**Kick-off: welded bellows feedthrough for chamber lifts**

Builders of wafer-handling equipment need to push and pull a lift inside a vacuum chamber from a drive outside it. We will offer them a linear feedthrough sealed by a welded bellows, 300 a year. It is a premium product: leak-tightness and life come before cost.

**Fits**
- Flat chamber wall, 60 mm port, four M6 tapped holes on a 76 mm square; customer's O-ring, 74.6 x 5.7 mm.
- Drive: 32 mm air cylinder, 480 N push, 415 N pull, through a floating coupling with an M10 x 1.25 stud, 18 mm long, tightened to 20 Nm.
- Load: four M5 screws on a 40 mm circle, entering up to 10 mm.

**Targets**
- Stroke at least 25 mm; 50 N payload along the axis; drive force at most 250 N under vacuum.
- Survives full cylinder force at either end of travel.
- Footprint within 110 mm square; reach at most 105 mm inward from the wall face.
- Shaft end always 20 to 65 mm outside the flange.
- Load turns at most 1 degree either way and wanders at most 0.25 mm sideways.
- Mass under 2 kg.
- Chamber at 1e-7 mbar, nitrogen or argon; leak below 1e-9 mbar l/s.
- 20 to 80 °C working, 120 °C bake.
- 100,000 full strokes.
- No wear dust in the chamber. Wearing parts must be replaceable without breaking a vacuum seal.
- Delicate areas protected until fitting.

**Making**
We are a vacuum-component firm with machining, grinding, thin-metal pressing, precision welding, clean-room assembly and leak testing. Suppliers cover castings, forgings, plastics, mouldings, sheet and film work, and surface treatment.

---

**Which side gets the air**

The first choice is whether vacuum sits inside or outside the bellows. With vacuum inside, the core stands outside the chamber and any guide on the shaft is in vacuum, where its dust falls into the process. Moving the guide outside takes a bridge beyond the core. A core that closes to 21 mm and strokes 25 mm is 46 mm long when retracted, which leaves 19 mm of the permitted 65 for the end plate, bridge and coupling thread.

So I put the core inside the chamber, with vacuum outside it and room air inside. The guide and stops live in air, and so does the shaft except for its welded tip. The price is that the air tries to buckle the core, so something must back the folds from within.

**The core**

The port is 60 mm, so I make the neck and end cap 56 mm and the core 52 mm outside. Inside I need a 16 mm shaft, a bush and a backing tube, which brings the core's bore to 26 mm. That leaves a radial span of 13 mm. A narrower ring with a 36 mm bore would have an 8 mm span. For the same foil and travel, bending stress goes roughly with the inverse square of the span, so it would be about 2.6 times higher. I keep the wide ring.

The core has 18 folds, 36 rings of 0.13 mm stainless 304 foil, and a free length of 45 mm. It closes by 24 mm and opens by 6, so the stroke is 30 mm and each ring bends 0.83 mm. At 300 units we need 10,800 rings a year, which justifies one forming die and one ring size throughout.

One atmosphere on the mean 39 mm diameter gives 0.1013 x π x 19.5² = 121 N inward. With 50 N payload and about 48 N of spring force (an estimated 2 N/mm over 24 mm), retracting takes about 219 N.

**Backing, guiding, stopping and not turning**

One fixed tube inside the core does most of these jobs. It is 25 mm outside, 0.5 mm clear of the folds all round, and its last 4 mm tapers to 23 mm so that the folds ride up it. At full extension the core reaches 76.5 mm from the flange's air face and the full diameter of the tube ends at 60, so 16.5 mm stays unbacked.

Coupling torque must not go through the foil. At the inner welds, 20 Nm would give 20,000 / (2π x 13² x 0.13) = 145 MPa of shear, above a yield of about 120. I therefore mill two flats on the shaft, 11.92 mm apart, and pass them through a 12 mm slot in the tube's nose. The play allows 0.43 degrees either way. With all four faces at their 0.02 mm limits it is 0.87.

The same nose is both stops. The floor of the end cap's pocket meets it after 24 mm of retraction, on 219 mm². The shoulders of the flats meet it from behind after 6 mm of extension. The worst push is 480 + 121 + 50 = 651 N on 24 mm², or 27 MPa. The nose is 12 mm long, so the flats are 6 + 12 + 24 = 42 mm long and stay in the slot throughout.

The tube is phosphor bronze, since it rubs on stainless steel without lubricant. It is pressed 20 mm deep into the flange against a ledge. Retraction drives it onto the ledge. Extension pulls on the press fit, which I estimate holds 3.2 kN at its least interference.

The guide is a separate bush of bearing-grade PEEK, 44 mm long, screwed into the tube from the air side. A bush pressed in would save the thread, but with the shaft in place there would be nothing to pull it out by. With the thread, a tubular key slides over the uncoupled shaft and turns the bush out, and no vacuum seal is touched.

The core must breathe. A groove 3 mm wide and 2.4 mm deep runs along the shaft. At full extension it starts 6 mm in from the air face, while the bush starts at 8, so the bush never covers its mouth.

**Flange, cap and the welds**

The flange is 100 mm square with its corners on a 125 mm circle, so it comes from a smaller round blank than a full square would need. The plate is 11 mm thick. The 4.3 mm O-ring groove leaves 6.7 mm under it and squeezes the 5.7 mm cord by 25%. A 25 mm plate, deep enough to hold the tube's seat by itself, would add about 0.8 kg (71 cm² x 1.4 cm x 7.9 g/cm³) and pass the 2 kg limit. The neck supplies that depth instead.

Flange and cap end in the same collar: a 0.45 mm lip with a relief groove behind it, so that lip and foil melt together. A shallow dish clears the ripples of the end ring. The cap's 17.5 mm pocket swallows the tube's nose when retracted. Its four M5 holes are blind, so no air comes through them; the load's screws must be vented to let out what they trap.

The shaft's spigot passes through the cap and is laser-welded from the vacuum side, 2 mm deep, in a well that keeps the weld below the load face. Full pull gives 415 / (π x 10.97 x 2) = 6 MPa there.

Each of our pieces that sees vacuum is 304. Flange, cap, shaft, tube and bush are turned, then milled or drilled. At 300 a year castings would need tooling, and porosity is a leak risk. The shaft is also ground for the bush. The groove floor is polished with a circular lay, because marks across the seal leak.

A curled PET film sleeve protects the folds in transit, but it leaves the O-ring groove and the ground shaft bare. A scratch across the groove floor leaks, and a burr on the shaft would cut a new bush as it slides over. So a PET ring covers the groove, gripping its inner wall and staying 1.3 mm off the floor. A PET tube covers the shaft to 6.5 mm from the flange, so that the shaft can still extend. Both are turned 0.6 mm tight and slit, so they spring on by hand and come off at fitting; the slits stay 3 mm open.

The customer supplies the O-ring, screws and coupling; we buy stock, the finished sleeve and covers, and thread lock.

**Assembly follows the cleaning**

The core is welded and leak-tested first. The tube is pressed into the flange, the shaft goes through its slot from the air side, and a dummy bush centres it. Core and cap follow. Both lips are welded, then the spigot, with the flats midway in their play. After the helium test the bore is plugged and the unit washed. Only then does the real bush go in, with thread lock, and last the sleeve and the two covers.

**Check against the brief**

- Interfaces: met. The 56 mm neck enters the 60 mm port, 7 mm holes on a 76 mm square take the M6 screws, and the groove squeezes the O-ring by 25%. The M10 x 1.25 thread is 18 mm deep, the M5 threads on 40 mm are 10.
- Stroke: met, 30 mm for the 25 asked.
- Drive force with 50 N payload: about 219 N of the 250 allowed, calculated without friction; spring rate and friction to be tested.
- Full cylinder force: the stop faces take 27 MPa at most, against yields of 200 MPa or more; the bolted joints that must replace the spigot weld and the press fit are to be tested.
- Footprint: met, 100 mm square (limit 110). Inward reach: met, 91.5 mm at full extension (limit 105).
- Shaft end: met, 27.5 to 57.5 mm out (limits 20 and 65).
- Turning: met when new, 0.87 degrees at the limits. Over the life it is open: about 0.012 mm of wear a side brings it to 1 degree, so the wear must be measured and the play narrowed to suit. Wander: estimated at 0.13 mm, to be tested.
- Coupling torque: the core takes an estimated 6 Nm before the flats bear, and 12 Nm (87 MPa) at the limits. To be tested, and both widths must be gauged.
- Mass: met, 1.69 kg (limit 2).
- Vacuum and leak rate: to be tested on every unit.
- Temperature and bake: to be tested. Creep relaxes the bush's tightening, so the thread lock has to hold it.
- Life: likely missed, to be tested. I estimate 105,000 to 200,000 cycles from stop to stop before any weld notch, so the margin is thin. An edge weld always has a notch, so the core needs more folds, their number worked out with the notch counted and then life-tested. Closed as tightly as now, each lengthens the core by 21 / 18 = 1.17 mm, so the 13.5 mm of reach to spare takes 11; whether these are enough must be checked.
- Wear dust: met; the bush, slot and stops all rub in air. Replacement: met for the bush, which comes out from the air side; missed for the guide tube, whose slot and taper also rub, and for the shaft; both are sealed in by the welds. The shaft must be bolted to a closed cap, and the tube to the flange, both from the air side and pinned without play, since coupling torque reaches both; these joints have to be worked out. With the shaft out nothing holds the core against the 121 N or the load's 50 N, so the chamber must be vented and the load taken off first.
- Transit protection: missed for parts of the O-ring groove and the shaft. The sleeve covers the folds, but the slits in the ring and the tube leave 3 mm strips bare, and the tube stops 6.5 mm short of the flange. Film must cover both slits, and the tube must reach the flange, which also keeps the shaft from extending until fitting. The grip of all three is to be tested.
- Volume: the processes suit 300 a year. Cost: not costed.

Two open points and two trade-offs remain. The wide, thin ring carries a high steady stress under 1 bar, so the inner weld roots will probably set at the first pump-down. Foil thickness and span must be worked out again with the new folds, so that the roots hold and this stress counts in the life. The unbacked length needs a pressure test at full extension. Side load is expensive: 50 N across the cap puts 50 x 94.5 / 44 = 107 N on the bush's inner end. A leaking core means exchanging the unit.

**Core life, sealed-in wearing parts and transit covers**

The new folds, joints and transit covers aren't yet in the model that follows, and they hold up its release.

design.py (build123d, millimetres) builds the pieces and their assembly, and ends with product, the parts list, where each made piece names the folder of its shop programs. Its other words: bodies: what moves as one, the first standing still; joins: how the copies of a body hold; joints: a tree, each at 0 in the pose drawn; loose: taken away before the rest moves; flexible: thin and springy; stops: copies that meet at the end of a range; springs: their two ends; order: each copy with the way it comes from, and how far; show: about six seconds of the product at work; stands: false if it is held, hung or bolted down; mounted: what a wall, door or bench holds; part_of: the larger machine; yearly: how many are made in a year; spec: the ratings, loads, sizes and flows of such a product; tolerances: datums, sizes and fits that matter, by piece.

FILE: design.py
"""Edge-welded bellows linear feedthrough: vacuum outside the bellows, room air inside."""
from math import pi, radians, tan

from build123d import *


EDGE = 0.3  # broken edges
CHAMFER = 0.5
LEAD = 1  # length over which a lead-in opens by EDGE
DRILL_POINT = 140

# Flange: bolts to the outside of the chamber wall
FLANGE_W = 100
FLANGE_D = 125  # turned circle that rounds the corners
FLANGE_T = 11
BOLT_PITCH = 76
BOLT_D = 7  # ISO 273 coarse clearance for M6
BORE_D = 20.2  # passes the guide bush's thread
SEAL_ID = 76  # takes the host's O-ring JIS B 2401 P75, 74.6 x 5.7
SEAL_OD = 92
SEAL_DEPTH = 4.3  # 21 to 26% squeeze
NECK_D = 56  # also the end cap's diameter
NECK_H = 10.5
NECK_FILLET = 0.8

# Weld collar, alike on flange and end cap
COLLAR_H = 4
LIP_T = 0.45  # melts together with the foil
RELIEF_W = 1
RELIEF_DEPTH = 1
DISH_D, DISH_DEPTH = 48, 0.5  # clears the ripples of the end diaphragm

# Bellows: each fold is two nesting diaphragms, welded at bore and rim
BELLOWS_OD = 52
BELLOWS_ID = 26  # a wide span keeps the bending at the welds low
BELLOWS_L = 45  # free length
FOLDS = 18
PLY = 0.13  # cold-rolled foil with three ripples 0.5 high
RETRACT = 24
EXTEND = 6

# End cap
CAP_H = 22
POCKET_D = 27  # goes over the guide tube; its floor is the stop when retracted
SOCKET_D = 11  # H7
WELL_D, WELL_DEPTH = 20, 1  # keeps the shaft's weld under the load face
LOAD_HOLES = 4  # blind, ISO metric M5, for the load's vented screws
LOAD_PCD = 40
LOAD_M, LOAD_PITCH = 5, 0.8
LOAD_THREAD_L, LOAD_DRILL_L = 10, 13

# Guide tube, on the air side: backs the folds against buckling; its slotted nose takes torque and both stops
TUBE_AT = 5
TUBE_D = BELLOWS_ID - 1
TUBE_SEAT_D = 26  # H7, in the flange
FOOT_D = TUBE_SEAT_D + 0.05  # press fit
NOSE_L = 12
NOSE_D, NOSE_TAPER = 23, 4  # the folds ride up this taper
SLOT_W, SLOT_L, SLOT_R = 12, 17, 3

# Shaft
SHAFT_D = 16
STEM_D = SHAFT_D - 0.03  # ground f7 for the bush
SHAFT_OUT = 33.5
DRIVE_M, DRIVE_PITCH = 10, 1.25  # for the floating coupling of an ISO 15552 cylinder of bore 32
DRIVE_THREAD_L, DRIVE_DRILL_L = 18, 23
FLATS_W = SLOT_W - 0.08  # slides in the slot; the shoulders are the stop when extended
FLANK_LIMIT = 0.02  # either way, on each flat and each side of the slot
COVE_R, COVE_DEPTH = 3, 0.2  # keeps the shoulders' edges off the bush
VENT_W, VENT_DEPTH = 3, 2.4  # groove underneath, inward of the air face; the bellows breathes through it
SPIGOT_D = SOCKET_D - 0.03  # slip fit

# Guide bush, dry-running: screwed tight against the nose after welding and washing; it comes out on the air side
BUSH_AT, BUSH_L = 8, 44
BUSH_SEAT_D, BUSH_SEAT_L = 19, 20  # H7, clear of the press fit
BUSH_D = BUSH_SEAT_D - 0.02
BUSH_M, BUSH_PITCH, BUSH_THREAD_L = 20, 1, 10  # ISO metric fine
BUSH_THREAD_UNDER = 0.12  # off the pitch diameter, since the press fit closes the tube's thread
TUBE_CORE_D, TUBE_THREAD_L = 19.1, 16  # the press fit closes this bore by 0.04
NOTCH_W, NOTCH_DEPTH = 4, 2  # for a tubular key

# Guard sleeve: film curled hot on a mandrel, pulled off before the unit is fitted
SLEEVE_L = 84
SLEEVE_T = 0.3
SLEEVE_AT = 19
SLEEVE_CURLS = [(NECK_D / 2, 270, 0.5), (NECK_D / 2 + 0.2, 180, 15)]  # inner radius, angle, straight after it
SLEEVE_SET_R = 20  # the mandrel: the curl is set tighter than it sits, so that it grips
SLEEVE_TURN = 115

# Transit covers: drawn as they sit; turned 0.6 narrower in the bore and slit, so that they spring on
SLIT_W = 3
GROOVE_COVER_ID, GROOVE_COVER_OD, GROOVE_COVER_T = 70, 96, 1.5  # passes over the sleeve, clear of the bolt holes
RIB_T, RIB_H = 2, 3  # grips the groove's inner wall and stays off its floor
SHAFT_COVER_L, SHAFT_COVER_T = 27, 1.5  # short of the flange even when extended

# Places along the axis, from the flange's air face
FLANGE_H = FLANGE_T + NECK_H + COLLAR_H
CAP_L = CAP_H + COLLAR_H
CAP_AT = FLANGE_H + BELLOWS_L
FOOT_L = FLANGE_H - DISH_DEPTH - TUBE_AT
NOSE_AT = BUSH_AT + BUSH_L
TUBE_L = NOSE_AT + NOSE_L - TUBE_AT
POCKET_DEPTH = NOSE_AT + NOSE_L + RETRACT - CAP_AT
FLATS_L = EXTEND + NOSE_L + RETRACT
STEM_L = SHAFT_OUT + CAP_AT + POCKET_DEPTH
SPIGOT_L = CAP_L - POCKET_DEPTH - WELL_DEPTH
SHAFT_L = STEM_L + SPIGOT_L

ON_BASE = (Align.CENTER, Align.CENTER, Align.MIN)


def rims(part, d, *heights):
    """Edges of diameter d round the axis at these heights."""
    return [e for e in part.edges().filter_by(GeomType.CIRCLE)
            if abs(2 * e.radius - d) < 1e-4 and any((e.arc_center - (0, 0, z)).length < 1e-4 for z in heights)]


def point_length(d):
    return d / 2 / tan(radians(DRILL_POINT / 2))


def tapped_hole(m, pitch, thread_l, drill_l):
    """The room of a blind, countersunk tapped hole that runs up from z = 0."""
    core = m - pitch
    with BuildPart(mode=Mode.PRIVATE) as hole:
        Cylinder(m / 2, thread_l, align=ON_BASE)
        Cylinder(core / 2, drill_l, align=ON_BASE)
        Cone(m / 2 + EDGE, m / 2, EDGE, align=ON_BASE)
        with Locations((0, 0, drill_l)):
            Cone(core / 2, 0, point_length(core), align=ON_BASE)
    return hole.part


def weld_neck(height):
    """A neck with its collar; a relief groove frees the lip that the bellows is welded to."""
    with BuildPart(mode=Mode.PRIVATE) as neck:
        Cylinder(NECK_D / 2, height, align=ON_BASE)
        chamfer(rims(neck, NECK_D, height), CHAMFER)
        Cylinder(BELLOWS_OD / 2, height + COLLAR_H, align=ON_BASE)
        with BuildSketch(Plane.XY.offset(height + COLLAR_H - LIP_T)):
            Circle(BELLOWS_OD / 2)
            Circle(BELLOWS_OD / 2 - RELIEF_DEPTH, mode=Mode.SUBTRACT)
        extrude(amount=-RELIEF_W, mode=Mode.SUBTRACT)
        with Locations((0, 0, height + COLLAR_H)):
            Hole(DISH_D / 2, DISH_DEPTH)
    return neck.part


def make_flange():
    with BuildPart() as flange:
        with BuildSketch():
            Circle(FLANGE_D / 2)
            Rectangle(FLANGE_W, FLANGE_W, mode=Mode.INTERSECT)
        extrude(amount=FLANGE_T)
        with BuildSketch(Plane.XY.offset(FLANGE_T)):
            Circle(SEAL_OD / 2)
            Circle(SEAL_ID / 2, mode=Mode.SUBTRACT)
        extrude(amount=-SEAL_DEPTH, mode=Mode.SUBTRACT)
        levels = flange.edges().group_by(Axis.Z)
        chamfer(levels[0] + levels[-1], EDGE)
        add(weld_neck(FLANGE_T + NECK_H))
        fillet(rims(flange, NECK_D, FLANGE_T), NECK_FILLET)
        Hole(BORE_D / 2)
        chamfer(rims(flange, BORE_D, 0), EDGE)
        with Locations((0, 0, TUBE_AT + FOOT_L)):
            Hole(TUBE_SEAT_D / 2, FOOT_L)
        chamfer(rims(flange, TUBE_SEAT_D, TUBE_AT + FOOT_L), EDGE)
        with GridLocations(BOLT_PITCH, BOLT_PITCH, 2, 2):
            Hole(BOLT_D / 2)
        chamfer(flange.edges(Select.LAST).filter_by(GeomType.CIRCLE), CHAMFER)
    return flange.part


def make_bellows():
    with BuildPart() as bellows:  # the envelope in which the bellows process forms and welds the folds
        Cylinder(BELLOWS_OD / 2, BELLOWS_L, align=ON_BASE)
        Hole(BELLOWS_ID / 2)
    return bellows.part


def make_end_cap():
    load_hole = tapped_hole(LOAD_M, LOAD_PITCH, LOAD_THREAD_L, LOAD_DRILL_L)
    with BuildPart() as cap:
        add(weld_neck(CAP_H))
        chamfer(rims(cap, NECK_D, 0), CHAMFER)
        with Locations((0, 0, CAP_L)):
            CounterBoreHole(SOCKET_D / 2, POCKET_D / 2, POCKET_DEPTH)
        chamfer(rims(cap, POCKET_D, CAP_L - DISH_DEPTH) + rims(cap, SOCKET_D, CAP_L - POCKET_DEPTH), EDGE)
        Cylinder(WELL_D / 2, WELL_DEPTH, align=ON_BASE, mode=Mode.SUBTRACT)
        with PolarLocations(LOAD_PCD / 2, LOAD_HOLES):
            add(load_hole, mode=Mode.SUBTRACT)
    return cap.part


def make_shaft():
    with BuildPart() as shaft:
        Cylinder(STEM_D / 2, STEM_L, align=ON_BASE)
        chamfer(rims(shaft, STEM_D, 0, STEM_L), EDGE)
        with Locations((0, 0, STEM_L - FLATS_L)):
            Torus(STEM_D / 2 - COVE_DEPTH + COVE_R, COVE_R, mode=Mode.SUBTRACT)
        with BuildSketch(Plane.XY.offset(STEM_L)):
            Rectangle(SHAFT_D, SHAFT_D)
            Rectangle(FLATS_W, SHAFT_D, mode=Mode.SUBTRACT)
        extrude(amount=FLATS_L, dir=(0, 0, -1), mode=Mode.SUBTRACT)
        with BuildSketch(Plane.ZX.offset(STEM_D / 2 - VENT_DEPTH)):
            SlotCenterPoint(((SHAFT_OUT + SHAFT_L) / 2, 0), (SHAFT_OUT + VENT_W / 2, 0), VENT_W)
        extrude(amount=SHAFT_D, mode=Mode.SUBTRACT)
        Cylinder(SPIGOT_D / 2, SHAFT_L, align=ON_BASE)
        add(tapped_hole(DRIVE_M, DRIVE_PITCH, DRIVE_THREAD_L, DRIVE_DRILL_L), mode=Mode.SUBTRACT)
    return shaft.part


def make_guide_tube():
    with BuildPart() as tube:
        with BuildSketch(Plane.XZ):
            Polygon((0, 0), (FOOT_D / 2 - EDGE, 0), (FOOT_D / 2, LEAD), (FOOT_D / 2, FOOT_L), (TUBE_D / 2, FOOT_L),
                    (TUBE_D / 2, TUBE_L - NOSE_TAPER), (NOSE_D / 2, TUBE_L), (0, TUBE_L), align=None)
        revolve(axis=Axis.Z)
        for d, depth in ((BUSH_SEAT_D, TUBE_L - NOSE_L), (TUBE_CORE_D, TUBE_L - NOSE_L - BUSH_SEAT_L),
                         (BUSH_M, TUBE_THREAD_L)):
            Cylinder(d / 2, depth, align=ON_BASE, mode=Mode.SUBTRACT)
        chamfer(rims(tube, BUSH_M, 0), EDGE)
        with BuildSketch(Plane.XY.offset(TUBE_L)):
            RectangleRounded(SLOT_W, SLOT_L, SLOT_R)
        extrude(amount=-NOSE_L, mode=Mode.SUBTRACT)
    return tube.part


def make_guide_bush():
    with BuildPart() as bush:
        with BuildSketch(Plane.XZ):
            Polygon((SHAFT_D / 2, 0), (BUSH_M / 2, 0), (BUSH_M / 2, BUSH_THREAD_L - CHAMFER), (BUSH_D / 2, BUSH_THREAD_L),
                    (BUSH_D / 2, BUSH_L - LEAD), (BUSH_D / 2 - EDGE, BUSH_L), (SHAFT_D / 2 + EDGE, BUSH_L),
                    (SHAFT_D / 2, BUSH_L - LEAD), align=None)
        revolve(axis=Axis.Z)
        Box(2 * BUSH_M, NOTCH_W, NOTCH_DEPTH, align=ON_BASE, mode=Mode.SUBTRACT)
    return bush.part


def make_guard_sleeve():
    with BuildPart() as sleeve:
        with BuildSketch():
            with BuildLine():
                at, heading = Vector((NECK_D + SLEEVE_T) / 2, 0), Vector(0, -1)
                for radius, angle, straight in SLEEVE_CURLS:
                    curl = JernArc(at, heading, radius + SLEEVE_T / 2, -angle)
                    heading = curl % 1
                    at = Line(curl @ 1, curl @ 1 + heading * straight) @ 1
            trace(line_width=SLEEVE_T)
        extrude(amount=SLEEVE_L, dir=(0, 0, 1))
    return sleeve.part


def make_groove_cover():
    with BuildPart() as cover:
        with BuildSketch(Plane.XZ):
            Polygon((SEAL_ID / 2, 0), (SEAL_ID / 2 + RIB_T, 0), (SEAL_ID / 2 + RIB_T, RIB_H),
                    (GROOVE_COVER_OD / 2, RIB_H), (GROOVE_COVER_OD / 2, RIB_H + GROOVE_COVER_T),
                    (GROOVE_COVER_ID / 2, RIB_H + GROOVE_COVER_T), (GROOVE_COVER_ID / 2, RIB_H),
                    (SEAL_ID / 2, RIB_H), align=None)
        revolve(axis=Axis.Z)
        Box(GROOVE_COVER_OD, SLIT_W, RIB_H + GROOVE_COVER_T, align=(Align.MIN, Align.CENTER, Align.MIN),
            mode=Mode.SUBTRACT)
    return cover.part


def make_shaft_cover():
    with BuildPart() as cover:
        Cylinder(STEM_D / 2 + SHAFT_COVER_T, SHAFT_COVER_L, align=ON_BASE)
        Hole(STEM_D / 2)
        Box(SHAFT_D, SLIT_W, SHAFT_COVER_L, align=(Align.MIN, Align.CENTER, Align.MIN), mode=Mode.SUBTRACT)
    return cover.part


def flanks(width, z):
    """The limits of two faces that lie evenly about the axis."""
    return [{"at": [side * width / 2, 0, z], "place": FLANK_LIMIT} for side in (1, -1)]


def on_axis(y):
    return [0, y, FLANGE_W / 2]


def place(y):
    return Location(on_axis(y), (-90, 0, 0))


if __name__ == "__main__":
    assembly = Compound(children=[
        place(0) * make_flange(),  # Flange-1
        place(TUBE_AT) * make_guide_tube(),  # Guide tube-1
        place(BUSH_AT) * make_guide_bush(),  # Guide bush-1
        place(FLANGE_H) * make_bellows(),  # Bellows-1
        place(CAP_AT + CAP_L) * Rot(X=180) * make_end_cap(),  # End cap-1
        place(-SHAFT_OUT) * make_shaft(),  # Shaft-1
        place(SLEEVE_AT) * Rot(Z=SLEEVE_TURN) * make_guard_sleeve(),  # Guard sleeve-1
        place(FLANGE_T - RIB_H) * make_groove_cover(),  # Groove cover-1
        place(-SHAFT_OUT) * make_shaft_cover(),  # Shaft cover-1
    ])

INWARD, OUTWARD = [0, 1, 0], [0, -1, 0]
THRUST = round(0.1013 * pi * ((BELLOWS_OD + BELLOWS_ID) / 4) ** 2)  # newtons of one atmosphere on the mean area
PAYLOAD = 50  # newtons
DRIVE_PUSH, DRIVE_PULL = 480, 415  # newtons of the host's air cylinder, bore 32 at 6 bar

product = {
    "name": "Edge-welded bellows linear feedthrough",
    "yearly": 300,
    "part_of": "vacuum chamber lift",
    "stands": False,
    "mounted": ["Flange-1"],
    "pieces": {
        "Flange": {"folder": "flange", "material": "stainless steel 304", "finish": "stainless"},
        "Bellows": {"folder": "bellows", "material": "stainless steel 304", "finish": "stainless"},
        "End cap": {"folder": "end_cap", "material": "stainless steel 304", "finish": "stainless"},
        "Shaft": {"folder": "shaft", "material": "stainless steel 304", "finish": "stainless"},
        "Guide tube": {"folder": "guide_tube", "material": "phosphor bronze", "finish": "bronze",
                       "threads": [{"male": False, "d": BUSH_M, "pitch": BUSH_PITCH,
                                    "from": [0, 0, 0], "to": [0, 0, TUBE_THREAD_L]}]},
        "Guide bush": {"folder": "guide_bush", "finish": "black plastic",
                       "material": "PEEK",  # bearing grade, filled with carbon and PTFE
                       "threads": [{"male": True, "d": BUSH_M, "pitch": BUSH_PITCH,
                                    "from": [0, 0, 0], "to": [0, 0, BUSH_THREAD_L]}]},
        "Guard sleeve": {"folder": "guard_sleeve", "material": "PET", "finish": "clear blue plastic", "flexible": True},
        "Groove cover": {"folder": "groove_cover", "material": "PET", "finish": "clear blue plastic", "flexible": True},
        "Shaft cover": {"folder": "shaft_cover", "material": "PET", "finish": "clear blue plastic", "flexible": True},
    },
    "bodies": {"frame": ["Flange-1", "Guide tube-1", "Guide bush-1",
                         "Bellows-1"],  # only its flange end stands still
               "ram": ["Shaft-1", "End cap-1"],
               "guard": ["Guard sleeve-1"],
               "lid": ["Groove cover-1"],
               "sheath": ["Shaft cover-1"]},
    "joins": [["Guide tube-1", "Flange-1", "press"],
              ["Bellows-1", "Flange-1", "weld"],  # laser edge weld all round the lip
              ["Shaft-1", "End cap-1", "weld"]],  # laser weld 2 deep all round the spigot, from the vacuum side
    "tolerances": {"Guide tube": {"features": [{"at": [FOOT_D / 2, 0, FOOT_L / 2], "size": "js7", "ra": 0.8},
                                               *flanks(SLOT_W, TUBE_L - NOSE_L / 2)]},
                   "Shaft": {"features": flanks(FLATS_W, STEM_L - FLATS_L / 2)}},
    # The host's drive holds the stroke, and its cushioned stops act before those on the guide tube
    "joints": [{"name": "stroke", "type": "slide", "on": "frame", "moves": "ram", "at": on_axis(FLANGE_H),
                "axis": INWARD, "range": [-RETRACT, EXTEND]},
               {"name": "unwrap", "type": "slide", "on": "frame", "moves": "guard", "at": on_axis(SLEEVE_AT),
                "axis": INWARD, "range": [0, 100], "loose": True},
               {"name": "uncover", "type": "slide", "on": "frame", "moves": "lid", "at": on_axis(FLANGE_T),
                "axis": INWARD, "range": [0, 100], "loose": True},
               {"name": "unsheathe", "type": "slide", "on": "ram", "moves": "sheath", "at": on_axis(-SHAFT_OUT),
                "axis": OUTWARD, "range": [0, 50], "loose": True}],
    "stops": [{"joint": "stroke", "at": -RETRACT, "between": ["End cap-1", "Guide tube-1"]},
              {"joint": "stroke", "at": EXTEND, "between": ["Shaft-1", "Guide tube-1"]}],
    # The moving end is a second laser edge weld, all round the end cap's lip: it seals and pulls
    "springs": [{"copy": "Bellows-1", "from": ["frame", on_axis(FLANGE_H)], "to": ["ram", on_axis(CAP_AT)]}],
    "order": [{"put": ["Flange-1"]},
              {"put": ["Guide tube-1"], "from": INWARD, "travel": TUBE_L},
              {"put": ["Shaft-1"], "from": OUTWARD, "travel": SHAFT_L},  # a dummy bush centres it for welding
              {"put": ["Bellows-1"], "from": INWARD, "travel": SHAFT_L},  # split chill rings centre its rims on the lips
              {"put": ["End cap-1"], "from": INWARD, "travel": 2 * CAP_L},  # both lips are welded, then the spigot
              # Low-strength thread lock for 150 C on the bush's first two turns, then 1 Nm
              {"put": ["Guide bush-1"], "from": OUTWARD, "travel": SHAFT_L},
              {"put": ["Guard sleeve-1"], "from": INWARD, "travel": SLEEVE_L},
              {"put": ["Groove cover-1"], "from": INWARD, "travel": SLEEVE_AT + SLEEVE_L},
              {"put": ["Shaft cover-1"], "from": OUTWARD, "travel": SHAFT_COVER_L}],
    "show": [{"move": {"unwrap": 100}, "seconds": 1.2},
             {"move": {"uncover": 100}, "seconds": 1.2},
             {"move": {"unsheathe": 50}, "seconds": 1.2},
             {"move": {"stroke": -RETRACT}, "seconds": 1.2},
             {"move": {"stroke": EXTEND}, "seconds": 1.2},
             {"move": {"stroke": -RETRACT}, "seconds": 1.2},
             {"move": {"stroke": 0}, "seconds": 1.2}],
    "spec": {"size": [FLANGE_W, SHAFT_OUT + SLEEVE_AT + SLEEVE_L, FLANGE_W],
             "mates": [["Flange-1", f"holes {BOLT_PITCH}"], ["Shaft-1", f"M{DRIVE_M}x{DRIVE_PITCH}"],
                       ["End cap-1", f"PCD {LOAD_PCD}"]],
             "vacuum": ["Flange-1", "Bellows-1", "End cap-1", "Shaft-1"], "meets": ["N2", "Ar"],
             "mbar": 1e-7, "bake_c": 120, "bar": 1, "range_c": [20, 80], "grams": 1690, "cycles": 100000,
             "work": [{"drive": "stroke", "by": "fluid", "out": "stroke", "travel": RETRACT + EXTEND,
                       "newtons": THRUST + PAYLOAD, "rated": DRIVE_PULL}],
             # Room air breathes both ways through the vent groove, at 1 bar absolute
             "flows": [{"of": "air", "bar": 1, "bore": 2, "in": [(BORE_D + SHAFT_D) / 4, 1, FLANGE_W / 2],
                        "out": [(POCKET_D + SHAFT_D) / 4, CAP_AT, FLANGE_W / 2]}],
             "loads": [{"in": "Bellows-1", "bar": 1}, {"joint": "stroke", "newtons": DRIVE_PUSH + THRUST},
                       {"on": "End cap-1", "newtons": THRUST, "way": INWARD, "at": on_axis(CAP_AT)}]},
}
